We run welding cells in our own workshops and repair the machines ourselves. Frames and brackets in short runs are still welded by hand there, and welders are hard to find. We need a six-axis arc welding robot on a pedestal that stands beside a table, brings its own wire and welds from above.

It works two shifts a day among spatter, fume and grinding dust, at 5 to 40 °C. A torch that strikes a fixture must give way, report it and return to its place. After a repair, every axis must find its zero without new teaching. The control cabinet and welding source stand apart; the cabinet supplies 400 V drives and 24 V, and reads the joint angles over RS-485. We want a middle-priced machine and will pay more only where it saves downtime.

| Need | Target or limit |
|---|---|
| Number a year | 300 |
| Payload at the tool face | 5 kg, centred up to 150 mm in front and 100 mm to the side |
| Reach, base axis to wrist centre | 1,411 mm |
| Height of the work | 500 to 900 mm above the floor |
| Turn of the base | ±135°, at 135°/s |
| Speed of the last axis | 600°/s |
| Repeatability | 0.1 mm |
| Width of the wrist | 170 mm at most |
| Pedestal's floor area | 550 x 550 mm at most |
| Mass with pedestal and full spool | 270 kg at most |
| Tool face | ISO 9409-1-40-4-M6 |
| Wire | 1.2 mm, 15 kg spool: 280 across, 100 wide, 52 bore |
| Welding current | 300 A, arc on 6 minutes in 10, M8 contact tips |
| Motor change | in the cell, without parting the arm |

The designer's answer:

**What the arm has to hold**

The worst static case is the arm stretched level. I allow 18 kg for the link arm, 33 kg for the forearm with its motors, 8 kg for a wire feeder on it and 9 kg for the wrist; these are estimates until the parts are weighed. About the shoulder that makes (18 x 0.30 + 41 x 0.62 + 9 x 1.18 + 5 x 1.50) x 9.81 = 480 N m. The supply hoses can pull with another 100 N behind the elbow, 0.39 m from the shoulder, which makes it 519.

The worst driven case for the floor is a hard stop with the arm upright. The shoulder reducer is rated to stop 1,400 N m. The moving parts (49 kg m, 41 kg m²) then push sideways with 49 x 1,400 / 41 = 1.7 kN, 1.1 m up. Together that is 3.2 kN m at the floor. With anchors on a 400 mm square, one on the diagonal takes 3.2 / 0.566 = 5.7 kN. A strike on the A2 buffers bypasses the reducer; its load must be known before anchors are chosen.

**Reach and height**

The shoulder stands 180 mm out from the base axis. A 600 link, then a forearm 620 long and 120 up, give 180 + 600 + √(620² + 120²) = 1,411 mm.

With the tool face down, the wire tip lies 115 + 427 mm below the wrist centre. Work at 500 to 900 mm therefore puts that centre at 1,042 to 1,442 mm. A 700 mm pedestal sets the shoulder at 1,100 mm, near the bottom of that band, where the arm reaches furthest.

**Where the heavy things go**

| Choice | Taken | Rejected, and why |
|---|---|---|
| Wire spool | on the turning column | On the forearm, 16.6 kg adds 101 N m: 620 against 550 rated |
| Wire feeder | on the forearm | On the column, it would push wire through a much longer torch hose |
| Wrist motors | behind the elbow | In the wrist, 9.3 kg moves 0.7 m forward and adds 64 N m: 583 against 550; one motor lying across is already 176 mm long |
| Torch hose | beside the wrist | A hollow wrist must pass a 33 mm hose through its reducers, and a hose change means threading it through |
| Base motor | upright on its axis | Offset, it frees the centre for cables but needs another gear stage |

**Six axes, need against supply**

The base has no weight to lift. It turns about 65 kg m² at full stretch, so 550 N m brings it to 154°/s (2.69 rad/s) in 2.69 x 65 / 550 = 0.32 s.

| Axis | Static need, N m | Rated / peak, N m | Motor rpm at full speed / limit |
|---|---|---|---|
| A1 | 0 | 550 / 1,400 | 3,106 / 3,200 |
| A2 | 519 | 550 / 1,400 | 3,106 / 3,200 |
| A3 | 103 | 200 / 600 | 4,104 / 4,200 |
| A4 | 16 | 50 / 130 | 4,573 / 6,100 |
| A5 | 16 | 24 / 51 | 5,120 / 6,100 |
| A6 | 5 | 16 / 34 | 6,008 / 6,100 |

A1 to A3 use cycloidal reducers of 121 and 108 to 1, which take the high stopping torque. The wrist uses strain wave reducers of 80, 80 and 50 to 1; the A4 unit is hollow and lets the other drives through. Every reducer brings its own main bearings. Every motor runs on 400 V and has a 24 V brake and a resolver.

The link arm is a ribbed box with 9 mm walls. At its upper window the peak moment gives 1.4 x 10⁶ x 62 / (5.1 x 10⁶) = 17 MPa in bending, against a yield of about 165 for A356-T6. Twist and fatigue there are still to be worked out.

**Three drives through one forearm**

Three shafts run one inside another: a 25 mm tube, a 15 mm tube and an 8 mm shaft. Toothed belts join them to the motors. In the fork, mitre gears and two more belts carry A5 and A6 to the bending axis.

The 8 mm shaft spans 607 mm between bearings and would whirl near 2,600 rpm, well below its 6,008. A bronze bush halfway shortens the span to about 305 mm and lifts that speed fourfold, to some 10,400 rpm if the tube round it holds it stiffly; both must be calculated together before release.

Lip seals keep the gear grease from the belts. No electric wire enters the wrist.

**Current to the tip, and nowhere else**

The torch is cooled by its gas. Current runs through a brass body and a copper tube of 10 x 2 mm: 50 mm², or 6 A/mm². At the thread root it is 32 mm², or 9 A/mm². Laminate, glass sleeving and ceramic insulate the outside. A laminate disc separates torch and robot a second time.

The neck's 26° bend brings the wire tip to 22 mm from the last axis, so turning the tool moves it little. A magnetic mount with a switch gives way in a collision.

**Cables that turn with the arm**

The motor fills the centre of A1, so the harness makes an 800 mm rolling loop round the base's tower. It then climbs the link arm in a conduit. A board in the rear box reads all six resolvers and reports over RS-485. A clamp behind the feeder carries the supply hoses' weight, so that their sockets don't.

**Pieces and processes**

At 300 a year, patterns for sand castings are reasonable; dies for pieces of this size are not.

| Pieces | Material | Process and what it asks |
|---|---|---|
| Pedestal | S235 | cut plate and sawn tube, welded |
| Base, column, link arm, forearm, fork, swivel housing | A356 | sand cast round cores; draft, 3 mm of stock on machined faces |
| Gear housing, root ring, elbow flange | 6061 | turned, drilled |
| Motor plate, belt cover, torch bracket and clamp | 6061 | milled from plate |
| Shafts, cartridges, tool flange | C45 | turned; the shafts' seal tracks hardened and ground |
| Shroud and connector box; feeder case and saddle | DC01; 5052 | laser cut, rolled or bent |
| Torch conductors | brass, copper | turned; the current tube bent |
| Torch insulators | phenolic laminate | turned or milled |
| Spool case; lid | HDPE; acrylic | rotationally moulded; laser cut |

Motors, reducers, bearings, gears, belts, wire drive, collision mount and contact tips are bought.

**Building and repairing it**

The A1 to A3 motors slide into their reducers: in building before the next link goes on, in a repair with the arm whole, once the oil is drawn off. The wrist is built on the bench and slides into the forearm from the front. Wrist motors slide 0.65 mm each way to tension their belts, which are laid on through a hatch. The feeder and its saddle stand over that hatch and come off first. The spool and its case block the A2 motor's way out, and come off before it.

Each axis has a gauge whose pin finds a notch at a known angle, so zero is found again after a motor change. A3 to A6 have theirs on the reducer's output, whose screws have play: 0.5 mm at 35 mm on A3, so that it may sit 0.8° off when refitted. Those joints, and the screwed seats of elbow flange, gear housing and fork, which have play too, need dowels, not in the model yet.

**Check against the brief**

| Target | Verdict |
|---|---|
| 300 a year, middle price | not costed; quotes needed |
| 5 kg payload | met statically on the other axes, with estimated masses; not shown for A2, 519 of 550 N m, until the parts are weighed; above 550 the forearm must be lightened |
| Reach | met, 1,411 mm |
| Work height | met; at 900 mm the wrist centre still reaches 1,363 mm out |
| Base turn and speed | met, ±155° and 154°/s |
| Last axis | met, 721°/s alone, 717 with A4 and A5 |
| Repeatability | to be tested |
| Wrist width | met, 150 mm over pad and belt cover |
| Floor area | met, 480 x 480 mm |
| Mass | met by estimate, 237 of 270 kg |
| Tool face, spool, M8 tips | met |
| 300 A at 60% | to be tested for heat |
| Collision, return and zero | provided, but for the dowels that zero needs; return to be tested |
| Two shifts, dust, 5 to 40 °C | to be tested; reducer life isn't calculated, and the feeder's open slots need filters, which the model lacks |
| Motor change | met for A1; A2 and A3 need the arm on a prop, still to be added, and A4 to A6 hand and torch tied up |

The A1 to A3 motor shafts slide into their reducers with 0.02 mm of play, and their keys alone drive. Each reducer's input is shut in between the plates of its carrier, and stays there when the motor is drawn out. Tight shafts would need an anvil behind them, in a bore that the next link covers, and changing one would mean parting the arm there. The keys have 0.04 mm of play, which lets the wrist centre move 0.04 x 1,411 / (11 x 121) = 0.04 mm about A1. This play must be tested against the 0.1 mm repeatability, new and worn.

A motor takes its brake along, so a prop must come with the robot, though none is drawn so far: an adjustable steel one as builders use, 1.0 to 1.8 m long and rated for at least 2 kN, with a padded fork and a strap. Before the A2 or A3 motor is loosened, it is strapped under the forearm, on the side to which the arm would sink. With the arm stretched level and the prop 0.25 m ahead of the elbow, it carries 519 / 0.85 = 611 N for A2 and 103 / 0.25 = 412 N for A3. A1 has no weight to lift and needs no prop. Before a wrist motor is loosened, hand and torch are tied to the forearm with a second strap, since up to 16 N m would swing them down.

These other weak spots stay open:

- The conduit bends tightest at the shoulder, on an estimated 60 mm, and will wear there first. Its bow must be widened to the maker's radius for moving conduit.
- The rolling loop should flex on about 64 mm. If it rides over the column's rim, that falls to about 36, while its cables ask for 7.5 x 7.2 = 54. It needs a guide to keep it off the rim, and its lay must be checked at +155° before the shroud is closed.
- The torch hose hangs outside and can catch on fixtures; it needs a holder.
- With A4, A5 and A6 all at full speed, the A6 motor would need 6,008 + 57 + 64 = 6,129 rpm. The controller must hold it to 6,100.
- The close dowel pairs of the stops and the torch clamp may need a reamer at the bench.

design.py (build123d, millimetres) builds the pieces and their assembly, and ends with product, the parts list, where each made piece names the folder of its shop programs. Its other words: bodies: what moves as one, the first standing still; joins: how the copies of a body hold; joints: a tree, each at 0 in the pose drawn; couples: gears, screws, belts and cables; cables: drawn only; order: each copy with the way it comes from, and how far; show: about six seconds of the product at work; stands: false if it is held, hung or bolted down; mounted: what a wall, door or bench holds; yearly: how many are made in a year; spec: the ratings, loads, sizes and flows of such a product; drives: what moves each axis; tools: tool points with their payload; harnesses: wires and cables with their ends, holds and runs, cut to length. Part 1 of 6:

FILE: design.py
"""Six-axis arc welding robot (5 kg, reach 1411) on a pedestal, with wire spool, wire feeder and torch.

Every link is drawn in its own frame: -y forward, +x toward the motor side, z up.
"""
import math
from collections import defaultdict
from functools import cache
from types import SimpleNamespace as Sizes

from build123d import *


# ---------------------------------------------------------------- axes and pose
A2_OUT, A2_UP, LINK_L, ELBOW_UP, FOREARM_L, HAND_L = 180, 400, 600, 120, 620, 115
POSE = {"A1": 10, "A2": -96, "A3": 47, "A4": 0, "A5": 102, "A6": 0}
RANGE = {"A1": (-155, 155), "A2": (-180, 65), "A3": (-15, 158), "A4": (-350, 350), "A5": (-130, 130), "A6": (-350, 350)}
SPEED = {"A1": 154, "A2": 154, "A3": 228, "A4": 343, "A5": 384, "A6": 721}

# ---------------------------------------------------------------- shop standards
PITCH = {3: 0.5, 4: 0.7, 5: 0.8, 6: 1, 8: 1.25, 10: 1.5, 12: 1.75, 16: 2}
CLEAR = {3: 3.4, 4: 4.5, 5: 5.5, 6: 6.6, 8: 9, 10: 11, 16: 18}
SINK = {3: 6, 4: 8, 5: 10, 6: 11, 8: 15, 10: 18}
CAP_HEAD = {3: (5.5, 2.5), 4: (7, 3), 5: (8.5, 4), 6: (10, 5), 8: (13, 6), 10: (16, 8)}  # ISO 4762: head, key
BUTTON_HEAD = {3: (5.7, 1.65, 2), 4: (7.6, 2.2, 2.5), 5: (9.5, 2.75, 3), 6: (10.5, 3.3, 4)}  # ISO 7380: head, height, key
BEARINGS = {"688": (8, 16, 5), "698": (8, 19, 6), "6902": (15, 28, 7), "6002": (15, 32, 9), "6805": (25, 37, 7), "6807": (35, 47, 7)}
SEALS = {8: (12, 3), 15: (21, 3), 18: (28, 6), 25: (40, 7), 35: (42, 4)}  # rotary shaft seals by shaft: bore, width
WASHERS = {6: (6.4, 12, 1.6), 8: (8.4, 16, 1.6), 10: (10.5, 20, 2), 16: (17, 30, 3)}  # ISO 7089: hole, outside, thickness
DRAFT = math.tan(math.radians(2))
STOCK = 3  # machining stock on castings
THREAD_L = 16  # depth of small tapped holes
LEAD, SMALL_LEAD = 0.5, 0.3  # lead-in chamfers
TIGHT = 0.02  # interference of press fits
SNUG = 0.006  # interference of bearing seats
SQUEEZE = 0.16  # share of a shaft seal's section by which its lip is undersize
EASY = 0.04  # play of spigots
SLIDE = 0.02  # play of seats that slide into a keyed hub or a floating bearing
DOWEL_DEPTH, DOWEL_SLACK = 7, 1  # blind seats of dowels in covers; room each way along the slot for the second of a pair
FLOAT = 1  # room behind the outer ring of a floating bearing
WAVE_WASHER = Sizes(od=15.7, bore=12, t=0.2, waves=3, free=1.7, bite=0.15)  # for the 16 bore of a 688 bearing
CORD, GROOVE_DEPTH, GROOVE_W = 2, 1.5, 2.7  # O-rings: squeezed by a quarter, groove filled to 78%
CLINCH = {3: (4.2, 6.3, 1.5), 4: (5.4, 7.9, 2)}  # self-clinching nuts: hole, body, height

# ---------------------------------------------------------------- motors and reducers
MAIN_MOTOR = Sizes(name="Main motor", kw=1.8, nm=5.7, rpm=3200, grams=7400, side=112, long=170, pilot=95, pcd=130, m=8, hole=9, shaft=22, reach=45, key=6, cap=42, ring=100, seal=(35, 5))
ELBOW_MOTOR = Sizes(name="Elbow motor", kw=1.0, nm=2.4, rpm=4200, grams=4500, side=84, long=172, pilot=70, pcd=100, m=6, hole=6.6, shaft=16, reach=40, key=5, cap=38, ring=75, seal=(24, 5))
WRIST_MOTOR = Sizes(name="Wrist motor", kw=0.5, nm=1.0, rpm=6100, grams=3100, side=76, long=160, pilot=50, pcd=90, m=5, hole=6.3, shaft=15, reach=56, key=5, cap=34, ring=0, seal=None)
MOTOR_FLANGE, MOTOR_CAP_L, PILOT_L = 12, 16, 3
SOCKET_W, SOCKET_UP, SOCKET_OUT, PLUG_D, PLUG_L = 26, 22, 18, 26, 56  # angled M23 sockets and their plugs
MAIN_GEAR = Sizes(name="Main reducer", kind="cycloidal reducer size 60", ratio=121, nm=600, grams=(2800, 3600, 720, 180, 12, 720), od=184, flange=18, pcd=170, m=6, angles=range(0, 360, 15),
                  body=156, depth=33, nose=150, face=35, out=130, out_pcd=104, out_m=10, out_angles=range(15, 360, 30), sleeve=36, bore=22, tail=88, rings=(153, 70), ring_z=-5)
ELBOW_GEAR = Sizes(name="Elbow reducer", kind="cycloidal reducer size 25", ratio=108, nm=245, grams=(1200, 1520, 350, 100, 7, 310), od=138, flange=14, pcd=126, m=5, angles=[22.5 * k for k in range(16)],
                   body=113, depth=30, nose=110, face=32, out=94, out_pcd=70, out_m=8, out_angles=range(0, 360, 36), sleeve=28, bore=16, tail=78, rings=(110, 46), ring_z=-25)
A4_GEAR = Sizes(name="A4 reducer", kind="strain wave reducer, hollow unit 25", ratio=80, nm=63, grams=(670, 280, 260, 65, 4), od=110, flange=8, pcd=98, m=4, angles=range(0, 360, 30),
                body=84, depth=36, nose=84, face=20, out=72, out_pcd=58, out_m=5, out_angles=range(0, 360, 45), sleeve=38, bore=25, tail=50)
A5_GEAR = Sizes(name="A5 reducer", kind="strain wave reducer, flat unit 20", ratio=80, nm=24, grams=(130, 165, 135, 24, 1.5), od=76, flange=6, pcd=68, m=3, angles=range(18, 360, 36),
                body=60, depth=7, nose=61, face=18, out=55, out_pcd=44, out_m=4, out_angles=[q + s for q in range(45, 360, 90) for s in (-13, 13)], sleeve=15, bore=8, tail=7)
A6_GEAR = Sizes(name="A6 reducer", kind="strain wave reducer, shaft unit 17", ratio=50, nm=16, grams=(450, 160, 120, 35, 2), od=72, flange=8, pcd=64, m=3, angles=range(15, 360, 30),
                body=56, depth=18, nose=56, face=35, out=46, out_pcd=36, out_m=3, out_angles=[22.5 + 45 * k for k in range(8)], sleeve=12, bore=0, tail=37.5)

# ---------------------------------------------------------------- mastering gauges: at these angles each gauge's pin finds a notch on the other link
MASTER = {"A1": 0, "A2": -90, "A3": 90, "A4": 0, "A5": 90, "A6": 0}
GAUGE_L, GAUGE_W, GAUGE_T, GAUGE_SPAN, GAUGE_THREAD = 44, 20, 6, 32, 10
GAUGE_PILOT, GAUGE_PIN, NOTCH_DEPTH, SHORT_REACH, LONG_REACH = 5, 2.5, 1, 12, 17  # reach: from the holder's seat to the notched face
GAUGE_SCREWS = [(-GAUGE_SPAN / 2, 0), (GAUGE_SPAN / 2, 0)]

# ---------------------------------------------------------------- pedestal and base
PEDESTAL_H = 700
FLOOR_W, FLOOR_T, ANCHOR_SPAN = 480, 15, 400
POST_W, POST_WALL, POST_R, TOP_W, TOP_T, VENT_D = 300, 6, 12, 330, 20, 60
GUSSET_W, GUSSET_H, GUSSET_T, GUSSET_TIP = 80, 150, 10, 15
FOOT_W, FOOT_T, FOOT_R, FOOT_SPAN, FOOT_SEAT = 324, 22, 36, 260, 20
FOOT_FLAT_W, FOOT_FLAT_R, FOOT_FLAT_SPAN = 70, 30, 286
SHROUD_R, SHROUD_T, SHROUD_TOP, SHROUD_ARC, SHROUD_GAP = 162, 1.5, 222, 146, 0.5
SHROUD_SCREWS, SHROUD_SCREW_Z = (45, 102), 62  # degrees from the front
RIM_IN, RIM_TOP = 150, 74
TOWER_TOP, A1_FACE, TOWER_CEILING = 176, 170, 152
BACK_W, BACK_Y, BACK_TOP = 170, 162, 220  # flat rear wall of the base
WINDOW_X, WINDOW_Z, WINDOW_W, WINDOW_H = 42, 62, 66, 44  # way of the harness into the box
STRAP_W, STRAP_H, STRAP_SCREW_Z = 18, 212, 10
BOX_W, BOX_D, BOX_H, BOX_Z, BOX_T = 184, 136, 124, 20, 1.5
BOX_MOUTH_W, BOX_MOUTH_H, TRUNK_X, TRUNK_HOLE = 156, 100, 50, 42
FOAM_T, FOAM_SET = 3, 2  # the box's gaskets, free and squeezed down to the spacers round their screws
BOX_SCREWS = [(x, z) for x in (-72, 72) for z in (38, 126)]
BOARD_W, BOARD_H, BOARD_T, BOARD_X, BOARD_Z, BOARD_EDGE, STANDOFF_H = 96, 96, 1.6, -17, 82, 4, 8
BOX_SOCKET_Y, BOX_SOCKET_Z, DATA_SOCKET_Z, EARTH_Z = 90, 82, 112, 50
EARTH_SPAN, EARTH_THREAD_L = 32, 22  # between the two earth points of the box; in the pedestal
STOP_Z, STOP_OUT, STOP_W, STOP_T, STOP_SPAN, STOP_FLANGE = 185, 178, 30, 24, 45, 16
FIXED_STOP_W, FIXED_STOP_T, FIXED_STOP_Z, NOTCH_POST_W, NOTCH_POST_TOP = 56, 30, (152, 200), 16, 220
BUFFER_D, BUFFER_L, WRIST_BUFFER_D, WRIST_BUFFER_L = 20, 22, 18, 13

# ---------------------------------------------------------------- column
A1_SEAT = A1_FACE + MAIN_GEAR.face
MOTOR_TO_SEAT = 98  # from a main motor's flange to its reducer's
A1_MOTOR_Z = A1_SEAT + MOTOR_TO_SEAT
DISC_R, DISC_Z, WELL_R, COLLAR_TOP, MOTOR_SEAT_D = 164, 225, 78, 340, 152
CUP_R, CUP_WALL, CUP_RIM, A2_SEAT = 106, 9, 44, -93
A2_MOTOR_X = A2_SEAT + MOTOR_TO_SEAT
PAD_OUT, EYE_Z = 166, 510
GAUGE_TAB_W = 50
OIL_PORTS = [(24, 63), (-24, -63)]  # beside each main motor, to fill and to draw off
SPOOL_PAD_SCREWS = [(y, z) for y in (-32, 32) for z in (236, 256)]
LOOP_R, LOOP_ANGLE, DUCT_ANGLES, DUCT_W = 121, 25, (52, 104), 42  # the harness's loop round A1
CONDUIT_CLIP_ANGLE, CONDUIT_CLIP_Z, MOTOR_CLIP_ANGLE = 158, 282, 20
CONDUIT_CLIP_TURN = 30  # the clip leads the conduit outward, in a bow round the shoulder
A2_GAUGE_R, A2_GAUGE_ANGLE, A2_NOTCH_X = 110, -15, -118

# ---------------------------------------------------------------- link arm: z, outer x, inner x, half width
SHOULDER_R, ELBOW_R, LINK_WALL, LINK_EDGE = 87, 62, 9, 11
LINK_ROWS = [(-86, -178, -139, 16), (-80, -185, -138, 34), (-66, -194, -138, 57), (-40, -203, -138, 77), (0, -211, -138, SHOULDER_R), (60, -218, -138, 80), (130, -221, -139, 71),
             (210, -220, -139, 68), (290, -214, -136, 66), (370, -204, -131, 64), (460, -187, -122, 62), (540, -165, -109, 62), (600, -146, -103, ELBOW_R),
             (630, -138, -103, 54), (650, -133, -103, 37), (660, -130, -103, 16)]
SHOULDER_FACE, HUB_RECESS, SHOULDER_WEB, ELBOW_WEB = A2_SEAT - MAIN_GEAR.face, 6, 26, 18
LINK_ROOM, LINK_WINDOWS, LINK_WINDOW_W, LINK_RIBS = (92, 520), [(108, 250), (370, 505)], 72, (180, 310, 435)
LINK_CLAMPS, LINK_CLAMP_X = (281, 339), -217
CLAMP_SHIFT, CLAMP_TURN = 11, 30  # the upper clamp leads the conduit toward the back
LINK_BUFFERS = [(-124, -15, 155, 36), (-92, 0, 503, 28)]  # x, y, z, half length of the boss
LINK_LUG_TIP = 14  # from a buffer's axis to the tip of its boss

# ---------------------------------------------------------------- forearm: y, x from, x to, z from, z to, corner radius
ARM_NOSE, ARM_REAR, NOSE_R, NOSE_T, NOSE_PLAY = -321, 62, 55, 12, 0.1
ARM_ROWS = [(-312, -52, 54, 68, 174, 49), (-255, -46, 58, 73, 176, 46), (-190, -43, 65, 76, 177, 43), (-130, -46, 82, 76, 176, 42), (-60, -66, 122, 75, 172, 38),
            (0, -84, 158, 75, 168, 30), (40, -90, 173, 75, 166, 24), (ARM_REAR + STOCK, -91, 177, 75, 165, 20)]
ARM_ROOM_ROWS = [(-345, -29, 29, 91, 149, 26), (-275, -30, 30, 90, 150, 27), (-225, -36, 50, 83, 167, 36), (-190, -36, 57, 83, 170, 36), (-130, -39, 74, 83, 169, 35),
                 (-60, -58, 113, 82, 165, 31), (0, -74, 148, 85, 158, 24), (40, -77, 162, 88, 152, 18), (90, -77, 164, 89, 151, 16)]
NOSE_PCD, NOSE_ANGLES, NOSE_PILOT, POCKET_FLOOR = 96, [q + s for q in range(45, 360, 90) for s in (-15, 0, 15)], 68, 41
RING_R, RING_FACE, A3_SEAT, A3_MOTOR_X, ELBOW_FLANGE_D = 83, -48, -68, 20, 144
ELBOW_FACE = A3_SEAT - ELBOW_GEAR.face
LUG_FRONT, LUG_TOP, STRIKE_Z, ELBOW_CLAMP_X, ELBOW_CLAMP_Z = -128, 78, 18, -62, 42
A3_STRIKE, ELBOW_STOP_X, ELBOW_STOP_T = -18, -89, 15  # folded back so far, the elbow stop meets the link arm's buffer
ELBOW_STOP_SCREWS = [(33, 111), (53, 111), (46, 96)]
PLATE_T, PLATE_FROM, BULKHEAD_Y = 12, -87, 4
PLATE_DOWELS = [(-25, ELBOW_UP + 38), (112, ELBOW_UP - 38)]
PLATE_SCREWS = [(x, ELBOW_UP + z) for x in (-2, 90) for z in (-38, 38)] + [(-48, ELBOW_UP - 38.5), (-48, ELBOW_UP + 38.5), (135, ELBOW_UP - 38.5), (135, ELBOW_UP + 38.5)]
HATCH_X, HATCH_Y, HATCH_Z, HATCH_L, HATCH_W = 41, 36, 171, 198, 34  # hatch over all three belts
HATCH_BRIDGE_X, HATCH_BRIDGE_W, HATCH_R, HATCH_DEPTH = 44, 14, 9, 24
MOTOR_X = {"A6": -48, "A4": 45, "A5": 135}
BELT_Y = {"A4": 20, "A5": 33, "A6": 48}  # front faces of the motors' pulleys
BELT_TAKE_UP = 0.7
GUIDE_Y, GUIDE_L, GUIDE_D = -245, 10, 9.8  # bush that keeps the A6 shaft from whirling
DOG_SCREW_L, DOG_D, DOG_L = 4, 2, 0.75  # ISO 4028 M3: the two set screws whose points stand in that bush

# ---------------------------------------------------------------- wrist, measured back from its centre
A4_FACE, FORK_ROOT, ROOT_D, ROOT_PILOT = 197, 182, 106, 76
A4_SEAT = A4_FACE + A4_GEAR.face
HOUSING_D, HOUSING_L, HOUSING_FLAT, PANEL_FLOOR, HOUSING_SPIGOT_L = 114, FOREARM_L + ARM_NOSE - A4_SEAT, 54, 51, 4
ROOT_ANGLES = [q + s for q in range(0, 360, 90) for s in (-15, 15)]
ROOT_PCD, ROOT_T, ACCESS_D = 95, 15, 7.5
CHEEK_R, NEAR_IN, NEAR_OUT, FAR_IN, FAR_OUT, BELT_FLOOR, GAP_END, GAP_R = 37, 42, 62, -38, -60, -47, 73, 12
FORK_ROWS = [(-36, -56, 58, 9, 5), (-32, -57, 60, 19, 6), (-20, -57, NEAR_OUT, 31, 7), (0, -57, NEAR_OUT, CHEEK_R, 7), (70, -57, NEAR_OUT, 41, 11),
             (125, -57, 61, 45, 22), (160, -55, 57, 50, 40), (FORK_ROOT + STOCK + 1, -54, 54, 54, 51)]  # y, x from, x to, half height, corner radius
A5_CROSS_Y, A6_CROSS_Y, TIP_BEARING_Y, ROOT_BOSS_L = 147, 99, 75, 25
CAP_D, CAP_T, CAP_PCD, TIP_SHOULDER_D, TIP_WALL = 34, 3, 27, 16, 11  # cap, shoulder and wall of the A6 shaft's fixed bearing
BELT_ROOM_W, COVER_W, COVER_H, COVER_WALL, COVER_BOSS, COVER_EDGE = 48, 68, 22, 3, 4, 6
COVER_SCREWS = [(y, z) for y in (0, A5_CROSS_Y / 2, A5_CROSS_Y) for z in (-30, 30)]
COVER_DOWELS = [(36, -29), (110, 29)]  # they centre the cover's bearing
GASKET_T = 1
A5_SEAT, A6_SEAT, SWIVEL_FAR, SWIVEL_R, SNOUT_R, SWIVEL_BORE = NEAR_IN - A5_GEAR.face, 62, -36, 38, 36, 40
SWIVEL_PLUG_X, SWIVEL_PLUG_SEAT, SNOUT_PAD_W, SNOUT_PAD_L, SNOUT_PAD_Y = (-19, -3), 35, 28, 14, -51
MITRE_MODULE, MITRE_TEETH, MITRE_FACE, MITRE_FRONT, MITRE_BACK, MITRE_HUB = 1.25, 25, 5, 11, 24, 23
SHIM_T, SHIM_RIM, HOLLOW_FRONT = 0.5, 3, 9  # a DIN 988 shim behind each mitre gear is picked to set its mesh; hollow shafts reach further forward, for their seals
CARTRIDGE_D, CARTRIDGE_FROM, CARTRIDGE_FLANGE, CARTRIDGE_T, CARTRIDGE_PCD = 35, 24, 47, 3, 41
SHAFT_D, SHAFT_STOCK, SHAFT_BORE, CORE_SHAFT_D, TUBE_D, TUBE_STOCK, TUBE_BORE, COLLAR_D = 15, 16, 10, 8, 25, 28, 18, 18
INNER_BELT, OUTER_BELT = 52, 65
PULLEY_W, PULLEY_FLANGE_T, BELT_W, BELT_T, BELT_PITCH = 12, 1, 9, 1.3, 3  # HTD 3M
SMALL_PULLEY, LARGE_PULLEY = Sizes(teeth=30, od=27.9, flange=32), Sizes(teeth=44, od=41.25, flange=46)
TENSIONER_D, TENSIONER_HUB, TENSIONER_W, TENSIONER_THROW, TENSIONER_SEAT = 24, 18, 11, 4, 7
TENSIONERS = {"A6": Sizes(at=(62, 6), post=5, screw=20), "A5": Sizes(at=(36, 6), post=20, screw=35)}
# Keys by shaft: DIN 6885-1, and the low form DIN 6885-3 on hollow shafts
KEYS = {CORE_SHAFT_D: Sizes(w=2, h=2, long=10, sunk=1.2), SHAFT_D: Sizes(w=5, h=3, long=10, sunk=1.7), TUBE_D: Sizes(w=8, h=5, long=16, sunk=2.5)}
# All mitre gears take the smallest key, which leaves 1.2 tooth depths of rim over the keyway of the larger bore: key, middle of its seat
MITRE_KEY, MITRE_KEY_Z = KEYS[CORE_SHAFT_D], 18.5
CROSS_THREAD_L = 12
LOCK_WASHER_T, EARTH_NUT_H = 0.8, 6.8  # DIN 6798 A, drawn tight; ISO 4032 M8
CIRCLIP_GROOVE, CIRCLIP_T = 29.4, 1.2  # DIN 472, 28
SHAFT_CLIPS = {CORE_SHAFT_D: Sizes(groove=7.6, w=0.9, t=0.8, back=1.5, lug=3.2), SHAFT_D: Sizes(groove=14.3, w=1.1, t=1, back=2.2, lug=3.6)}  # DIN 471
A5_STRIKE, WRIST_BUFFER_R = 133, 86  # there the A6 reducer's nose meets a buffer on the fork
A5_SPIGOT_D, A5_SPIGOT_L = 30, 1.6  # centres the A5 output in the near cheek
FLANGE_D, FLANGE_PCD, FLANGE_RECESS, FLANGE_PIN = 50, 40, 25, 6  # ISO 9409-1-40-4-M6
FLANGE_L = HAND_L - A6_SEAT - A6_GEAR.face

# ---------------------------------------------------------------- torch, measured from the flange
MOUNT_D, MOUNT_L, MOUNT_SPAN, DISC_D, DISC_L, DISC_NECK, DISC_WEB, BRACKET_SPAN = 72, 40, 32, 74, 16, 54, 14, 36
DISC_PLATE_T, TORCH_DOWELS = 4, [(0, -9), (0, 9)]
INSERT_D, INSERT_L = 10, 14  # steel threads for the bracket's screws
BRACKET_Z, BRACKET_T, BRACKET_W, BRACKET_LOW, BRACKET_ARM, BRACKET_HEEL = 86, 18, 32, -42, (42, 58), 68
TORCH_UP, TORCH_D, TORCH_FROM, TORCH_TO = 101, 30, 58, 204
CLAMP_Z, CLAMP_T, CLAMP_W, CLAMP_SLIT = 160, 24, 50, 2
NUT_FROM, NUT_L, NUT_D, COLLAR_L, NECK_COLLAR_D = 188, 28, 44, 26, 32
NECK_D, NECK_WALL, NECK_FROM, NECK_KNEE, NECK_R, NECK_BEND, NECK_END = 16, 1, 222, 240, 110, 26, 38
SEAT_D, SEAT_RINGS, RING_GROOVE_D, RING_GROOVE_W = 26, (6, 12), 24, 2
HOLDER_L, NOZZLE_D, NOZZLE_BAND_D, NOZZLE_BAND_L, NOZZLE_FROM, NOZZLE_TAPER, NOZZLE_TO = 80, 25, 27, 18, 22, 72, 104
# The live core of the torch and what insulates it from the outside
CORE_D, CORE_BORE, CORE_TAIL_D, CORE_TAIL_TO, WAIST_D, WAIST_L = 24, 8, 18, 70, 17, 14
SLEEVE_COLLAR_D, SLEEVE_COLLAR_FROM = 36, 134
TORCH_KEY = Sizes(w=8, h=7, long=18, sunk=5)  # through the sleeve into the body
NECK_SPIGOT_D, NECK_SPIGOT_L, NECK_FLANGE_TO, NECK_BOSS_D, NECK_PIN = 13, 10, 208, 17, (0, 9.2)
BUSH_D, BUSH_NOSE_D, BUSH_TIP_D, NUT_SEAT = 27.6, 22, 20, 211
CURRENT_D, CURRENT_WALL, CURRENT_TAIL, CURRENT_THREAD_L, SLEEVING_BORE = 10, 2, 20, 10, 13
HOLDER_FROM, HOLDER_D, HOLDER_BORE, STEM_D, STEM_SOCKET = 40, 15, 6, 12.5, 8
JACKET_PIVOT, JACKET_SWING = (0, -137, NECK_KNEE - 6), 42  # the bent jacket swings onto the bent current tube about this point
SEAT_SOCKET, SEAT_TO, NOZZLE_THREAD, CERAMIC_D, GAS_HOLE_Z = 12, 34, 22, 17, 57
LINER_D, LINER_BORE, LINER_SOCKET = 4, 2, 3
SLIP = 0.1  # play of brazed, glued and slid-on seats
WIRE_D = 1.2
STICK_OUT = 12

# ---------------------------------------------------------------- wire feeder and spool
FEEDER_AT, FEEDER_LEAN = (60, -24, 228), 6
FEEDER_W, FEEDER_L, FEEDER_H, FEEDER_T, FEEDER_R, FEEDER_LIP = 240, 326, 175, 2, 16, 26
FEEDER_SIDE_SCREWS = [(y, z) for y in (-147, 147) for z in (34, 154)]
FEEDER_LID_SCREWS = [(x, y) for x in (-104, 104) for y in (-120, 120)]
FEEDER_FEET = [(x, y) for x in (-87, 38) for y in (-118, 118)]
VENT_Y, VENT_L, VENT_W, VENT_Z = (-90, 104), 72, 9, (100, 114, 128, 142)
FAN_Y, FAN_Z, FAN_W, FAN_T, FAN_SPAN = 2, 80, 78, 30, 64
WIRE_X, WIRE_Z = -52, 58
# The torch is cooled by its gas, so the two water couplings have no hoses
FRONT_PORTS = {"torch": (WIRE_X, WIRE_Z, 32), "water out": (42, 59, 14), "water back": (42, 102, 14), "signal": (88, 68, 20), "inch": (62, 152, 16), "gas test": (90, 152, 16)}
REAR_PORTS = {"wire": (WIRE_X, WIRE_Z, 20), "current": (85, 28, 20), "control": (88, 120, 20), "gas": (30, 30, 14), "spare": (95, 153, 16)}
SOCKET_FLANGE_W, SOCKET_FLANGE_T, SOCKET_SPAN, SOCKET_TAIL_L, COUPLING_TAIL_L = 60, 8, 48, 52, 12
TORCH_PLUG_L, PLUG_LUGS, TORCH_HOSE_D, BOOT_D, BOOT_L, BOOT_RIBS = 160, [(30, 96), (36, 122)], 33, 42, 44, 4
SILL_SCREWS = [(x, 21) for x in (-90, -7, 41)]
FRONT_NOTCH_X, FRONT_NOTCH_W, FRONT_NOTCH_H = (-87, -58, 44), 10, 4
BRACE_T, BRACE_X, BRACE_TOP, BRACE_SILL, BRACE_FOOT, BRACE_EARS, BRACE_NOTCH_X = 4, (-100, 56), 100, 34, 33, 55, (-72, 24)  # angle behind the torch socket
WIRE_GUIDE_D, GUIDE_NOSE_D, GUIDE_NOSE_L, GUIDE_MOUTH, GUIDE_CONE, GUIDE_SOCKET_L, NIP_GAP = 6, 4, 3, 3.4, 60, 7, 9
PACKAGE_D, PACKAGE_ARM_W, PACKAGE_ARM_T, PACKAGE_SCREW_Y, PACKAGE_Y, FLOOR_LOOP_R = 24, 44, 6, (75, 120), 290, 220  # arm, clamp and slack of the supply package
PACKAGE_HOSE_D = 30  # round the welding cable, the control cable and the gas hose
SADDLE_X, SADDLE_W, SADDLE_H, SADDLE_T, SADDLE_L, SADDLE_SPAN, ISOLATOR_H = -42, 60, 26, 4, 270, (-104, 52), 10
SADDLE_PADS, SADDLE_HOLES, ISOLATOR_STUD = (-110, 10), (-14, 14), 15
ROLL_D, ROLL_SPAN, DRIVE_SCREWS = 30, 44, [(x, y) for x in (-30, 10) for y in (-100, -20)]
DRIVE_Y, VALVE_AT, ROLL_GAP, ROLL_BITE = -60, (30, 60), 0.6, 0.02
SPOOL_Z, CASE_X, CASE_R, CASE_D, CASE_WALL, CASE_EDGE, CASE_RIM, CASE_CORNER, CASE_DRAFT = 430, 200, 194, 139, 4, 10, 26, 24, 1.5
PEAK_R, PEAK_ANGLE, PEAK_SPREAD, PEAK_W, PEAK_HOLE_R = 219, 132, 27, 38, 204  # the peak by which the case can hang
LID_T, LID_HOLE, LID_SCREW_ANGLES = 3, 96, (20, 90, 160, 230)
SPOOL_D, SPOOL_W, SPOOL_BORE, SPOOL_FROM, HUB_PCD, COIL_D = 280, 100, 52, 20, 60, 236
STAND_T, STAND_W = 8, 100
WIRE_EXIT = (-110, -18)  # below the spool's axis and behind the case's middle; the wire leaves along its tangent


# ================================================================ modelling helpers
WAYS = {"+X": (1, 0, 0), "-X": (-1, 0, 0), "+Y": (0, 1, 0), "-Y": (0, -1, 0), "+Z": (0, 0, 1), "-Z": (0, 0, -1)}
HERE, FLIP, CENTRE, CUT = Location(), Rot(180, 0, 0), [(0, 0)], Mode.SUBTRACT


def seat(way, x=0, y=0, z=0):
    """A face through (x, y, z) that looks that way. Its own x is the link's x, or the link's y on side faces."""
    return Location(Plane((x, y, z), x_dir=(0, 1, 0) if "X" in way else (1, 0, 0), z_dir=WAYS[way]))


def up(z):
    return Pos(0, 0, z)


def polar(r, angle):
    return r * math.cos(math.radians(angle)), r * math.sin(math.radians(angle))


def ring(pcd, angles=range(45, 360, 90)):
    return [polar(pcd / 2, a) for a in angles]


def corners(w, h):
    return [(x, y) for x in (-w / 2, w / 2) for y in (-h / 2, h / 2)]


def outline(points):
    """A sketch through corners (x, y) or (x, y, fillet radius)."""
    with BuildSketch() as sketch:
        with BuildLine():
            Polyline(*[p[:2] for p in points], close=True)
        make_face()
        for p in points:
            if len(p) > 2:
                fillet(sketch.vertices().sort_by_distance((*p[:2], 0))[0], p[2])
    return sketch.sketch


def pad(sketch, z0, z1, at=HERE, mode=Mode.ADD, taper=0):
    """Extrudes a sketch from z0 to z1 above a seat."""
    for face in sketch.faces():
        face = face if face.normal_at().Z * (z1 - z0) > 0 else -face
        extrude(at * up(z0) * face, abs(z1 - z0), mode=mode, taper=taper)


def turned(profile, at=HERE, mode=Mode.ADD):
    """Revolves corners (radius, z) about a seat's axis."""
    revolve(at * (Plane.XZ * outline(profile)), Axis.Z.located(at), mode=mode)


def revolved(profile, at=HERE):
    with BuildPart() as piece:
        turned(profile, at)
    return piece.part


def rod(d, z0, z1, at=HERE, points=CENTRE, mode=Mode.ADD):
    with Locations(*[at * Pos(x, y, (z0 + z1) / 2) for x, y in points]):
        Cylinder(d / 2, abs(z1 - z0), mode=mode)


def block(w, h, z0, z1, at=HERE, r=0, mode=Mode.ADD, taper=0):
    with BuildSketch() as sketch:
        if 2 * r >= min(w, h):
            SlotOverall(max(w, h), min(w, h), rotation=90 * (h > w))
        elif r:
            RectangleRounded(w, h, r)
        else:
            Rectangle(w, h)
    pad(sketch.sketch, z0, z1, at, mode, taper)


def hexagon(flats, z0, z1, at=HERE, mode=Mode.ADD):
    with BuildSketch() as sketch:
        RegularPolygon(flats / 2, 6, major_radius=False)
    pad(sketch.sketch, z0, z1, at, mode)


def drill(at, points, d, depth):
    rod(d, -depth, 0, at, points, CUT)


def spot_face(at, points, d, height):
    rod(d, 0, height, at, points, CUT)


def bore(at, d, depth):
    """A fitting bore with its lead-in."""
    turned([(0, 0), (d / 2 + LEAD, 0), (d / 2, -LEAD), (d / 2, -depth), (0, -depth)], at, CUT)


def boss(at, d, height):
    """A drafted cast boss under a seat."""
    turned([(0, 0), (d / 2, 0), (d / 2 + 2 * DRAFT * height, -height), (0, -height)], at)


def ridge(at, size, length=0):
    """Leans the stock on a cast face away from the parting, which runs along the seat's x."""
    r, low = size / 2, STOCK - 0.55 * DRAFT * size / 2
    pad(outline([(-r, low), (0, STOCK), (r, low), (r, STOCK + 2), (-r, STOCK + 2)]), -r - length / 2, r + length / 2, at * seat("+X"), CUT)


def sleeve(outer, inner, z0, z1, lead=LEAD):
    """The profile of a ring with broken outer edges."""
    return [(inner / 2, z0), (outer / 2 - lead, z0), (outer / 2, z0 + lead), (outer / 2, z1 - lead), (outer / 2 - lead, z1), (inner / 2, z1)]


def journal(d):
    """The diameter of a shaft with a k5 fit."""
    return d + (SNUG if d < 24 else 2 * SNUG)


def key_seats(d, *seats):
    """Each seat is a key and the place of its middle."""
    for size, z in seats:
        block(size.w, size.long, -size.sunk, 1, seat("+X", d / 2, 0, z), r=size.w, mode=CUT)


def motor_key(m):
    return Sizes(w=m.key, h=m.key, sunk=0.6 * m.key)


def keyway(d, size=None):
    """Width of a hub's keyway, and how far it reaches from the axis."""
    size = size or KEYS[d]
    return size.w + EASY, d / 2 + size.h - size.sunk + 0.2


def keyed_bore(d, z0, z1, size=None, at=HERE):
    width, reach = keyway(d, size)
    rod(d, z0, z1, at, mode=CUT)
    block(reach, width, z0, z1, at * Pos(reach / 2, 0), mode=CUT)


def clip_groove(d, z, side):
    """Diameter and ends of the groove for a circlip that lies on one side of the face z, and bears on the groove's far wall."""
    size = SHAFT_CLIPS[d]
    return size.groove, *sorted((z + side * size.t, z + side * (size.t - size.w)))


def seal_depth(d):
    return SEALS[d][1] + SMALL_LEAD


def sealed_nose(profile, d):
    """A tube's profile with a seat in its first end, for the seal of the shaft d that runs inside it."""
    (inner, z), r = profile[0], SEALS[d][0] / 2
    return [(inner, z + seal_depth(d)), (r, z + seal_depth(d)), (r, z + SMALL_LEAD), (r + SMALL_LEAD, z), *profile[1:]]


def groove(d, z0, z1, at=HERE):
    """An outer groove down to the diameter d."""
    turned([(d / 2, z0), (d, z0), (d, z1), (d / 2, z1)], at, CUT)


def dowel_slot(at, dowels, d, depth):
    """The second dowel of a pair stands in a slot that points at the first."""
    first, second = (Vector(*p) for p in dowels)
    block(d + 2 * DOWEL_SLACK, d + EASY, -depth, 0, at * Location(Plane(second, x_dir=second - first)), r=d, mode=CUT)


def gauge_seat(at, wall, thread_depth=9):
    """The reamed hole that locates a gauge cartridge, between its holder's two screws."""
    drill(at, CENTRE, GAUGE_PILOT, wall)
    drill(at, GAUGE_SCREWS, 4, thread_depth)


def notch(at, length):
    """The vee that a gauge's pin drops into; it runs along the seat's y."""
    pad(outline([(-2 * NOTCH_DEPTH, NOTCH_DEPTH), (0, -NOTCH_DEPTH), (2 * NOTCH_DEPTH, NOTCH_DEPTH)]), -length / 2, length / 2, at * across(0), CUT)


def washer_seats(at, points, m):
    drill(at, points, WASHERS[m][1] + 1, 3)


def folded(path, t, z0, z1, at=HERE):
    """Sheet of thickness t along a centre line of corners (x, y), or (x, y, inner radius) at its bends."""
    points = [Vector(*p[:2]) for p in path]
    ways = [(b - a).normalized() for a, b in zip(points, points[1:])]
    sides = {1: [], -1: []}
    for corner, p, before, after in zip(path, points, ways[:1] + ways, ways + ways[-1:]):
        mitre = Vector(0, 0, 1).cross(before + after) / (1 + before.dot(after)) * t / 2
        for side, line in sides.items():
            q = p + mitre * side
            line.append((q.X, q.Y, *[r + t * (before.cross(after).Z * side < 0) for r in corner[2:]]))
    pad(outline(sides[1] + sides[-1][::-1]), z0, z1, at)


def even(rows, count):
    """Rows at even steps, on curves that pass through the given ones and never overshoot them."""
    steps = [math.hypot(b[0] - a[0], max(abs(v - u) for u, v in zip(a[1:5], b[1:5]))) for a, b in zip(rows, rows[1:])]
    rates = [[(v - u) / h for u, v in zip(a, b)] for a, b, h in zip(rows, rows[1:], steps)]
    slopes = [rates[0], *([2 * p * q / (p + q) if p * q > 0 else 0 for p, q in zip(a, b)] for a, b in zip(rates, rates[1:])), rates[-1]]
    for i in range(count):
        s, k = i * sum(steps) / (count - 1), 0
        while k < len(steps) - 1 and s > steps[k]:
            s, k = s - steps[k], k + 1
        t, h = s / steps[k], steps[k]
        yield [(1 + 2 * t) * (1 - t) ** 2 * a + t * (1 - t) ** 2 * h * p + t * t * (3 - 2 * t) * b + t * t * (t - 1) * h * q
               for a, b, p, q in zip(rows[k], rows[k + 1], slopes[k], slopes[k + 1])]


def lofted(rows, plane, parting=0, count=20):
    """A smooth body through rows (station, x from, x to, y from, y to, corner radius); its sides lean in from the parting."""
    wires = []
    for s, x0, x1, y0, y1, r in even(rows, count):
        low, high = DRAFT * (parting - y0), DRAFT * (y1 - parting)
        edges, last = [], Vector(x1, parting)
        shape = [Vector(*p) for p in ((x1, parting), (x1 - high, y1), (x0 + high, y1), (x0, parting), (x0 + low, y0), (x1 - low, y0), (x1, parting))]
        for k in range(1, 7):
            if k % 3 == 0:
                edges.append(Edge.make_line(last, last := shape[k]))
                continue
            before, after = (shape[k] - shape[k - 1]).normalized(), (shape[k + 1] - shape[k]).normalized()
            start = shape[k] - before * r
            edges += [Edge.make_line(last, start), Edge.make_tangent_arc(start, before, last := shape[k] + after * r)]
        wires.append(plane(s) * Wire(edges))
    return Solid.make_loft(wires)


def across(y):
    return seat("-Y", y=y)


# ================================================================ pedestal
def make_pedestal_foot():
    with BuildPart() as foot:
        block(FLOOR_W, FLOOR_W, 0, FLOOR_T, r=20)
        drill(up(FLOOR_T), corners(ANCHOR_SPAN, ANCHOR_SPAN), CLEAR[16], FLOOR_T)
        drill(up(FLOOR_T), CENTRE, VENT_D, FLOOR_T)
    return foot.part


def make_pedestal_tube():
    with BuildPart() as tube:
        block(POST_W, POST_W, FLOOR_T, PEDESTAL_H - TOP_T, r=POST_R)
        block(POST_W - 2 * POST_WALL, POST_W - 2 * POST_WALL, 0, PEDESTAL_H, r=POST_R - POST_WALL, mode=CUT)
    return tube.part


def make_pedestal_gusset():
    """Its inner corner is cut off to clear the tube's weld."""
    w, h, tip = GUSSET_W, GUSSET_H, GUSSET_TIP
    with BuildPart() as gusset:
        pad(outline([(tip, 0), (w, 0), (w, tip), (tip, h), (0, h), (0, tip)]), 0, GUSSET_T)
    return gusset.part


GUSSET_SEATS = [Rot(0, 0, a) * seat("-Y", POST_W / 2, GUSSET_T / 2, FLOOR_T) for a in range(0, 360, 90)]
PEDESTAL_EARTH = seat("+Y", FOOT_SPAN / 2, TOP_W / 2, TOP_T / 2)


def make_pedestal_top():
    with BuildPart() as top:
        block(TOP_W, TOP_W, 0, TOP_T, r=6)
        drill(up(TOP_T), corners(FOOT_SPAN, FOOT_SPAN), 16, TOP_T)
        drill(up(TOP_T), CENTRE, VENT_D, TOP_T)
        drill(PEDESTAL_EARTH, CENTRE, 8, EARTH_THREAD_L)
    return top.part


# ================================================================ base
BACK = seat("+Y", y=BACK_Y)
SHROUD_SEATS = [Rot(0, 0, side * a) * seat("-Y", 0, SHROUD_T - SHROUD_R, SHROUD_SCREW_Z) for side in (1, -1) for a in SHROUD_SCREWS]
STRAP_SEAT = seat("-Y", 0, -SHROUD_R, STRAP_SCREW_Z)
FIXED_STOP_SEAT = seat("+Y", 0, BACK_Y, sum(FIXED_STOP_Z) / 2)
FIXED_STOP_SCREWS, FIXED_STOP_DOWELS = corners(32, 28), [(-16, 0), (16, 0)]
TRUNK_D, CONDUIT_D, BUNDLE_D, PAIR_D = 26, 31, 20, 12


def clip_reach(d):
    return d / 2 + 9


LOWER_CLIP = Rot(0, 0, LOOP_ANGLE) * Pos(LOOP_R + 8 - clip_reach(TRUNK_D), 0, FOOT_T + 8) * Rot(0, 0, 180)


def on_back(points):
    return [(x, -z) for x, z in points]


@cache
def base_skin():
    """Foot, rim, rear wall and the bell-shaped tower that carries the A1 reducer."""
    rim = SHROUD_R - SHROUD_T
    with BuildPart() as base:
        block(FOOT_W + 2, FOOT_W + 2, -STOCK, FOOT_T, r=FOOT_R, taper=2)
        block(BACK_W, 44, -STOCK, BOX_Z + BOX_H + 4, Pos(0, BACK_Y - 17), r=6, taper=1.1)
        block(FIXED_STOP_W + 8, 44, -STOCK, FIXED_STOP_Z[1] + 2, Pos(0, BACK_Y - 16), r=6, taper=1.1)
        with BuildSketch(Plane.XZ.rotated((0, 0, 57))):
            Polygon((100, 14), (rim + 2, 14), (rim - 2, BACK_TOP), (100, BACK_TOP), align=None)
        revolve(axis=Axis.Z, revolution_arc=66)
        turned([(0, 14), (rim - 0.5, 14), (rim - 1.7, RIM_TOP), (0, RIM_TOP)])
        for at in SHROUD_SEATS:  # pads for the shroud's screws
            block(24, 14, 15 - SHROUD_SCREW_Z, RIM_TOP - SHROUD_SCREW_Z - 1, at * up(-4.5) * Rot(-90, 0, 0), r=3, taper=1.1)
        turned([(0, 14), (RIM_IN - 2, 14, 6), (RIM_IN + 3, BACK_TOP + 1), (0, BACK_TOP + 1)], mode=CUT)
        turned([(0, 10), (104, 10), (104, 13), (90, 16, 10), (77, TOWER_TOP + STOCK), (0, TOWER_TOP + STOCK)])
        boss(LOWER_CLIP, 18, 18)
        block(FIXED_STOP_W + 4, 18, 10, FIXED_STOP_Z[1], Pos(0, BACK_Y - 11), r=6, taper=1.1)  # backs the fixed stop
    return base.part


def base_core():
    return revolved([(0, -50), (77, -50), (79, -STOCK), (66, TOWER_CEILING - 2, 4), (38, TOWER_CEILING - 2, 3), (32, A1_FACE - 9, 4), (0, A1_FACE - 9)])


def window_plug():
    with BuildPart() as plug:
        block(WINDOW_W, WINDOW_H, -44, 1, seat("+Y", WINDOW_X, BACK_Y, WINDOW_Z), r=14)
    return plug.part


def shroud_seat_sketch():
    with BuildSketch() as band:
        Circle(SHROUD_R + 4)
        Circle(SHROUD_R - SHROUD_T, mode=CUT)
        with Locations((0, BACK_Y)):
            Rectangle(2 * FOOT_W, 200, mode=CUT)
    return band.sketch


def make_base():
    screws = ring(MAIN_GEAR.out_pcd, MAIN_GEAR.out_angles)
    with BuildPart() as base:
        add(base_skin())
        add(base_core(), mode=CUT)
        spot_face(FLIP, CENTRE, 2 * FOOT_W, STOCK)
        spot_face(up(TOWER_TOP), CENTRE, 170, STOCK)
        bore(up(TOWER_TOP), MAIN_GEAR.out, TOWER_TOP - A1_FACE)
        drill(up(A1_FACE), screws, CLEAR[10], 24)
        washer_seats(up(TOWER_CEILING), screws, MAIN_GEAR.out_m)
        pad(shroud_seat_sketch(), FOOT_T + 0.4, RIM_TOP + 2, mode=CUT)
        for x, y in corners(FOOT_FLAT_SPAN, FOOT_FLAT_SPAN):
            block(FOOT_FLAT_W, FOOT_FLAT_W, FOOT_SEAT, FOOT_T + 1, Pos(x, y), r=FOOT_FLAT_R, mode=CUT)
        drill(up(FOOT_SEAT), corners(FOOT_SPAN, FOOT_SPAN), CLEAR[16], FOOT_SEAT)
        spot_face(BACK, CENTRE, 2 * FOOT_W, 10)
        add(window_plug(), mode=CUT)
        drill(BACK, on_back(BOX_SCREWS), 5, 14)
        drill(FIXED_STOP_SEAT, FIXED_STOP_SCREWS + FIXED_STOP_DOWELS, 8, 19)
        for at in SHROUD_SEATS:
            drill(at * up(1), CENTRE, 5, THREAD_L + 1)
        spot_face(STRAP_SEAT, CENTRE, 2 * FOOT_W, 4)
        drill(STRAP_SEAT, CENTRE, 6, 16)
        drill(LOWER_CLIP, CENTRE, 6, THREAD_L)
    return base.part


def make_shroud_half():
    with BuildPart() as shroud:
        with BuildSketch(Plane.XZ.rotated((0, 0, SHROUD_GAP - 90))):
            with Locations((SHROUD_R - SHROUD_T / 2, (FOOT_T + SHROUD_TOP) / 2)):
                Rectangle(SHROUD_T, SHROUD_TOP - FOOT_T - 1)
        revolve(axis=Axis.Z, revolution_arc=SHROUD_ARC)
        for at in SHROUD_SEATS[:2]:
            drill(at * up(3), CENTRE, 6, 5)
    return shroud.part

def make_shroud_strap():
    """Covers the front seam of the shroud."""
    with BuildPart() as strap:
        block(STRAP_W, STRAP_H, 0, SHROUD_T, Pos(0, STRAP_H / 2 - STRAP_SCREW_Z + 1), r=3)
        drill(up(SHROUD_T), CENTRE, CLEAR[6], SHROUD_T)
    return strap.part


BOARD_HOLES = corners(BOARD_W - 2 * BOARD_EDGE, BOARD_H - 2 * BOARD_EDGE)
BOARD_SEAT = seat("+Y", BOARD_X, BOX_T, BOARD_Z)
BOX_MIDDLE = seat("+Y", z=BOX_Z + BOX_H / 2)
BOX_LID_SCREWS = corners(BOX_MOUTH_W + 14, BOX_H - 40)
TRUNK_SEAT = seat("+Y", TRUNK_X, 0, WINDOW_Z)
MOTOR_SOCKET_SEAT = seat("-X", -BOX_W / 2, BOX_SOCKET_Y, BOX_SOCKET_Z)
MOTOR_SOCKET_SCREWS, MOTOR_SOCKET_HOLE = corners(32, 103), (35, 82)  # heavy-duty housing, size 16 B
DATA_SOCKET_SEAT = seat("+X", BOX_W / 2, BOX_SOCKET_Y, DATA_SOCKET_Z)
EARTH_SEAT = seat("+X", BOX_W / 2, BOX_SOCKET_Y + 24, EARTH_Z)
SUPPLY_EARTH_SEAT = EARTH_SEAT * Pos(-EARTH_SPAN, 0)


def make_connector_box():
    """Back and sides; the frame is welded over them along every edge."""
    x = (BOX_W - BOX_T) / 2
    with BuildPart() as box:
        folded([(-x, BOX_D), (-x, BOX_T / 2, BOX_T), (x, BOX_T / 2, BOX_T), (x, BOX_D)], BOX_T, BOX_Z, BOX_Z + BOX_H)
        fillet(box.edges().filter_by(Axis.X).group_by(Axis.Y)[-1], BOX_T)
        drill(TRUNK_SEAT * up(BOX_T), CENTRE, TRUNK_HOLE, BOX_T)
        drill(seat("+Y", y=BOX_T), on_back(BOX_SCREWS), CLEAR[5], BOX_T)
        drill(BOARD_SEAT, BOARD_HOLES, CLINCH[3][0], BOX_T)
        block(*MOTOR_SOCKET_HOLE, -BOX_T, 0, MOTOR_SOCKET_SEAT, r=3, mode=CUT)
        drill(MOTOR_SOCKET_SEAT, MOTOR_SOCKET_SCREWS, CLINCH[4][0], BOX_T)
        drill(DATA_SOCKET_SEAT, CENTRE, 20.4, BOX_T)
        for at in (EARTH_SEAT, SUPPLY_EARTH_SEAT):
            drill(at, CENTRE, 8.4, BOX_T)
    return box.part


def make_box_frame():
    """Roof, floor and the rim that the cover seals on."""
    y = (BOX_H + BOX_T) / 2
    with BuildPart() as frame:
        folded([(-y, -BOX_D), (-y, BOX_T / 2, BOX_T), (y, BOX_T / 2, BOX_T), (y, -BOX_D)], BOX_T, -BOX_W / 2, BOX_W / 2, seat("+X"))
        block(BOX_MOUTH_W, BOX_MOUTH_H, 0, BOX_T, r=4, mode=CUT)
        drill(up(BOX_T), BOX_LID_SCREWS, CLINCH[3][0], BOX_T)
    return frame.part


def make_box_cover():
    with BuildPart() as cover:
        block(BOX_W, BOX_H, 0, BOX_T, r=4)
        drill(up(BOX_T), BOX_LID_SCREWS, 3.8, BOX_T)
    return cover.part


def make_box_gasket():
    with BuildPart() as gasket:
        block(BOX_W - 1, BOX_H - 4, 0, FOAM_T, r=4)
        block(BOX_MOUTH_W, BOX_MOUTH_H, 0, FOAM_T, r=4, mode=CUT)
        drill(up(FOAM_T), BOX_LID_SCREWS, SINK[3], FOAM_T)
    return gasket.part


def make_harness_gasket():
    """Seals the box on the base, and closes round the harness as its grommet."""
    top = up(FOAM_T) * BOX_MIDDLE.inverse()
    with BuildPart() as gasket:
        block(BACK_W - 6, BOX_H - 4, 0, FOAM_T, r=4)
        drill(top * seat("+Y"), on_back(BOX_SCREWS), SINK[5] + 1, FOAM_T)
        drill(top * TRUNK_SEAT, CENTRE, TRUNK_D, FOAM_T)
    return gasket.part


def make_resolver_board():
    with BuildPart() as board:
        block(BOARD_W, BOARD_H, 0, BOARD_T)
        drill(up(BOARD_T), BOARD_HOLES, 3.2, BOARD_T)
    return board.part


A1_GAUGE = Pos(0, BACK_Y + FIXED_STOP_T / 2 + 1, NOTCH_POST_TOP + LONG_REACH)
A1_NOTCH = FIXED_STOP_SEAT.inverse() * Rot(0, 0, -MASTER["A1"]) * A1_GAUGE * up(-LONG_REACH)


def make_fixed_stop(notched=True):
    """Two dowels take the blow; the post on top bears the A1 notch."""
    w, h, top = FIXED_STOP_W / 2, (FIXED_STOP_Z[1] - FIXED_STOP_Z[0]) / 2, A1_NOTCH.position.Y
    half = [(w, h, 3), (w, -h, 3), (NOTCH_POST_W / 2, -h, 7), (NOTCH_POST_W / 2, top)]
    with BuildPart() as stop:
        pad(outline(half + [(-x, *rest) for x, *rest in half[::-1]]), 0, FIXED_STOP_T)
        drill(up(FIXED_STOP_T), FIXED_STOP_SCREWS, CLEAR[8], FIXED_STOP_T)
        drill(up(FIXED_STOP_T), FIXED_STOP_SCREWS, SINK[8], 10)
        drill(FLIP, FIXED_STOP_DOWELS, 8, 12)
        if notched:
            notch(A1_NOTCH, FIXED_STOP_T + 4)
    return stop.part


STOP_SCREWS, STOP_DOWELS = [(-STOP_SPAN / 2, 0), (STOP_SPAN / 2, 0)], [(-7, 0), (7, 0)]
STOP_BUFFERS = [seat(way, side * STOP_W / 2, -STOP_OUT, STOP_Z) for way, side in (("+X", 1), ("-X", -1))]


def make_stop_block():
    """Hangs under the column's nose and carries the two A1 buffers."""
    drop = DISC_Z - STOP_Z
    with BuildPart() as stop:
        block(STOP_SPAN + 17, STOP_T, -STOP_FLANGE, 0)
        block(STOP_W, STOP_T, -drop - 14, 0)
        drill(HERE, STOP_SCREWS, CLEAR[8], STOP_FLANGE)
        drill(HERE, STOP_DOWELS, 8, 12)
        drill(seat("+X", STOP_W / 2, 0, -drop), CENTRE, 6, STOP_W)
    return stop.part


# ================================================================ column
SHOULDER = seat("+X", 0, -A2_OUT, A2_UP)
A1_GEAR_SEAT, A2_GEAR_SEAT = seat("-Z", z=A1_SEAT), seat("-X", A2_SEAT, -A2_OUT, A2_UP)
MAIN_MOTOR_SEATS = [up(A1_MOTOR_Z) * Rot(0, 0, 90), SHOULDER * up(A2_MOTOR_X)]
EYE_SEAT = Pos(0, -A2_OUT, EYE_Z)
NOSE_SEAT = seat("-Z", 0, -STOP_OUT, DISC_Z)
SPOOL_PAD = seat("+X", PAD_OUT)
A2_GAUGE = seat("-X", A2_NOTCH_X - LONG_REACH, *polar(A2_GAUGE_R, A2_GAUGE_ANGLE)) * Rot(0, 0, -90)
A2_NOTCH = Pos(0, -A2_OUT, A2_UP) * Rot(MASTER["A2"] + 90, 0, 0) * A2_GAUGE * up(-LONG_REACH) * Rot(0, 0, -A2_GAUGE_ANGLE)
UPPER_CLIP = Rot(0, 0, LOOP_ANGLE) * seat("-Z", LOOP_R + clip_reach(TRUNK_D) - 2, 0, DISC_Z + 2)
CONDUIT_CLIP = Rot(0, 0, CONDUIT_CLIP_ANGLE) * Pos(108, 0, CONDUIT_CLIP_Z) * Rot(0, 0, 180)
MOTOR_CLIP = Rot(0, 0, MOTOR_CLIP_ANGLE) * Pos(112, 0, CONDUIT_CLIP_Z) * Rot(0, 0, 180)


def duct_sketch():
    with BuildSketch() as duct:
        SlotArc(CenterArc((0, 0), LOOP_R + 3, DUCT_ANGLES[0], DUCT_ANGLES[1] - DUCT_ANGLES[0], mode=Mode.PRIVATE), DUCT_W)
    return duct.sketch


@cache
def column_skin():
    """Disc, collar of the A1 motor, neck and shoulder cup, with the lugs that stop A2."""
    with BuildPart() as column:
        turned([(0, A1_SEAT - STOCK - 3), (94, A1_SEAT - STOCK + 1), (96, DISC_Z - STOCK - 1), (DISC_R, DISC_Z - 1), (DISC_R, 258, 24), (128, 265, 20), (92, 282, 14),
                (88, COLLAR_TOP, 4), (0, COLLAR_TOP + 4)])
        turned([(0, CUP_RIM), (CUP_R - 2, CUP_RIM, 4), (CUP_R, 0), (CUP_R - 2, -50, 6), (96, -57, 6), (94, A2_SEAT - STOCK), (0, A2_SEAT - STOCK)], SHOULDER)
        neck = outline([(-40, 250), (-146, 250), (-140, 286, 14), (-200, 312), (-150, 440), (-84, 430), (-40, 330)])
        pad(neck, 0, 38, seat("+X"), taper=3)
        pad(neck, 0, -88, seat("+X"), taper=3)
        nose = outline([(-150, DISC_Z - 2), (-STOP_OUT - 13, DISC_Z - 2), (-STOP_OUT - 11, 258, 10), (-130, 268), (-130, 245)])
        tab = outline([(150, DISC_Z - STOCK), (192, DISC_Z - STOCK), (192, 240), (150, 240)])  # carries the A1 gauge
        for side in (1, -1):
            pad(nose, 0, side * 32, seat("+X"), taper=2)
            pad(tab, 0, side * GAUGE_TAB_W / 2, seat("+X"), taper=2)
        boss(A2_NOTCH * up(STOCK), 15, 42)
        pad(outline([(-60, DISC_Z - 3), (-168, DISC_Z - 3, 6), (-168, 260, 12), (-60, 262)]), 0, -138, seat("+X"), taper=1.1)
        block(52, 40, 0, 136, seat("-X", 0, -32, 332), r=10, taper=1.5)
        block(STAND_W, 46, 100, PAD_OUT + STOCK, seat("+X", 0, 0, 245.5), r=5, taper=1.5)
        turned([(0, STOCK), (17, STOCK - 1), (24, -10), (0, -10)], EYE_SEAT)
        for at in (CONDUIT_CLIP, MOTOR_CLIP):
            x, y, _ = at.position
            block(26, 30, 60, abs(x) + 12, seat("+X" if x > 0 else "-X", 0, y, CONDUIT_CLIP_Z - 11.5), r=4, taper=1.5)
        turned([(0, CUP_RIM), (CUP_R - CUP_WALL, CUP_RIM), (CUP_R - CUP_WALL - 3, A2_MOTOR_X + 2, 6), (44, A2_MOTOR_X + 2), (43, 0), (44, -12), (72, -30, 10),
                (75, A2_SEAT - STOCK), (0, A2_SEAT - STOCK)], SHOULDER, CUT)
    return column.part


@cache
def column_core():
    """The hollows of the neck and under the disc, the room of the A1 reducer and the motor well."""
    with BuildPart() as core:
        pad(outline([(-52, 240), (-126, 240), (-128, 294, 6), (-150, 312), (-110, 366), (-70, 366, 5), (-52, 326, 10)]), -77, 28, seat("+X"))
        turned([(0, 230), (89, 230), (89, 380), (0, 380)], mode=CUT)
        turned([(0, CUP_RIM), (CUP_R, CUP_RIM), (CUP_R, -6), (85, -32), (85, -60), (93, -68), (93, A2_SEAT), (0, A2_SEAT)], SHOULDER, CUT)
        turned([(0, 170), (152, 170), (152, 247, 14), (127, 253, 10), (87, 268, 6), (87, 234), (95, 227), (95, A1_SEAT - STOCK + 1), (75, A1_SEAT - STOCK + 1), (75, 277, 8),
                (44, 286), (44, A1_MOTOR_Z + 2), (WELL_R, A1_MOTOR_Z + 2), (WELL_R, 460), (0, 460)])
        turned([(0, 2), (11, 2), (13, -36), (0, -36)], UPPER_CLIP, CUT)
    return core.part


def gear_seat(at, gear, thread_depth):
    """Register and tapped holes for a reducer's case."""
    bore(at, gear.body, gear.depth + 1)
    drill(at, ring(gear.pcd, gear.angles), gear.m, thread_depth)


def motor_seat(at, motor, wall, thread_depth, slide=0):
    bore(at, motor.pilot + 2 * slide, wall)
    drill(at, ring(motor.pcd), motor.m, thread_depth)


def make_column():
    with BuildPart() as column:
        add(column_skin())
        add(column_core(), mode=CUT)
        turned([(0, 190), (230, 190), (230, DISC_Z), (98, DISC_Z), (98, A1_SEAT), (0, A1_SEAT)], mode=CUT)
        spot_face(A2_GEAR_SEAT, CENTRE, 2 * CUP_R - 12, STOCK)
        for at in (A1_GEAR_SEAT, A2_GEAR_SEAT):
            gear_seat(at, MAIN_GEAR, 18)
        for at in MAIN_MOTOR_SEATS:
            spot_face(at, CENTRE, MOTOR_SEAT_D, STOCK)
            motor_seat(at, MAIN_MOTOR, 22, 17)
            drill(at, OIL_PORTS, 8, 12)
            drill(at, OIL_PORTS, 7, 40)
        pad(duct_sketch(), 240, 290, mode=CUT)
        spot_face(EYE_SEAT, CENTRE, 44, STOCK)
        drill(EYE_SEAT, CENTRE, 12, 28)
        drill(NOSE_SEAT, STOP_SCREWS, 8, 24)
        drill(NOSE_SEAT, STOP_SCREWS, 6.8, 42)
        drill(NOSE_SEAT, STOP_DOWELS, 8, 15)
        block(GAUGE_L + 16, GAUGE_W + 12, 0, 8, A1_GAUGE * Pos(0, 4), mode=CUT)
        gauge_seat(A1_GAUGE, 12, 12)
        spot_face(A2_NOTCH, CENTRE, 20, STOCK)
        notch(A2_NOTCH, 20)
        block(STAND_W + 10, 60, 0, STOCK, SPOOL_PAD * Pos(0, 245), mode=CUT)
        drill(SPOOL_PAD, SPOOL_PAD_SCREWS, 8, 22)
        for at in (UPPER_CLIP, CONDUIT_CLIP, MOTOR_CLIP):
            block(50, 26, 0, 8, at * Pos(-12, 0), r=13, mode=CUT)
            drill(at, CENTRE, 6, 15)
    return column.part


# ================================================================ link arm
SHOULDER_HUB, ELBOW_HUB = seat("+X", SHOULDER_FACE), seat("+X", ELBOW_FACE, 0, LINK_L)
LINK_BUFFER_SEATS = [seat(way, x, y + side * half, z) for x, y, z, half in LINK_BUFFERS for way, side in (("-Y", -1), ("+Y", 1))]
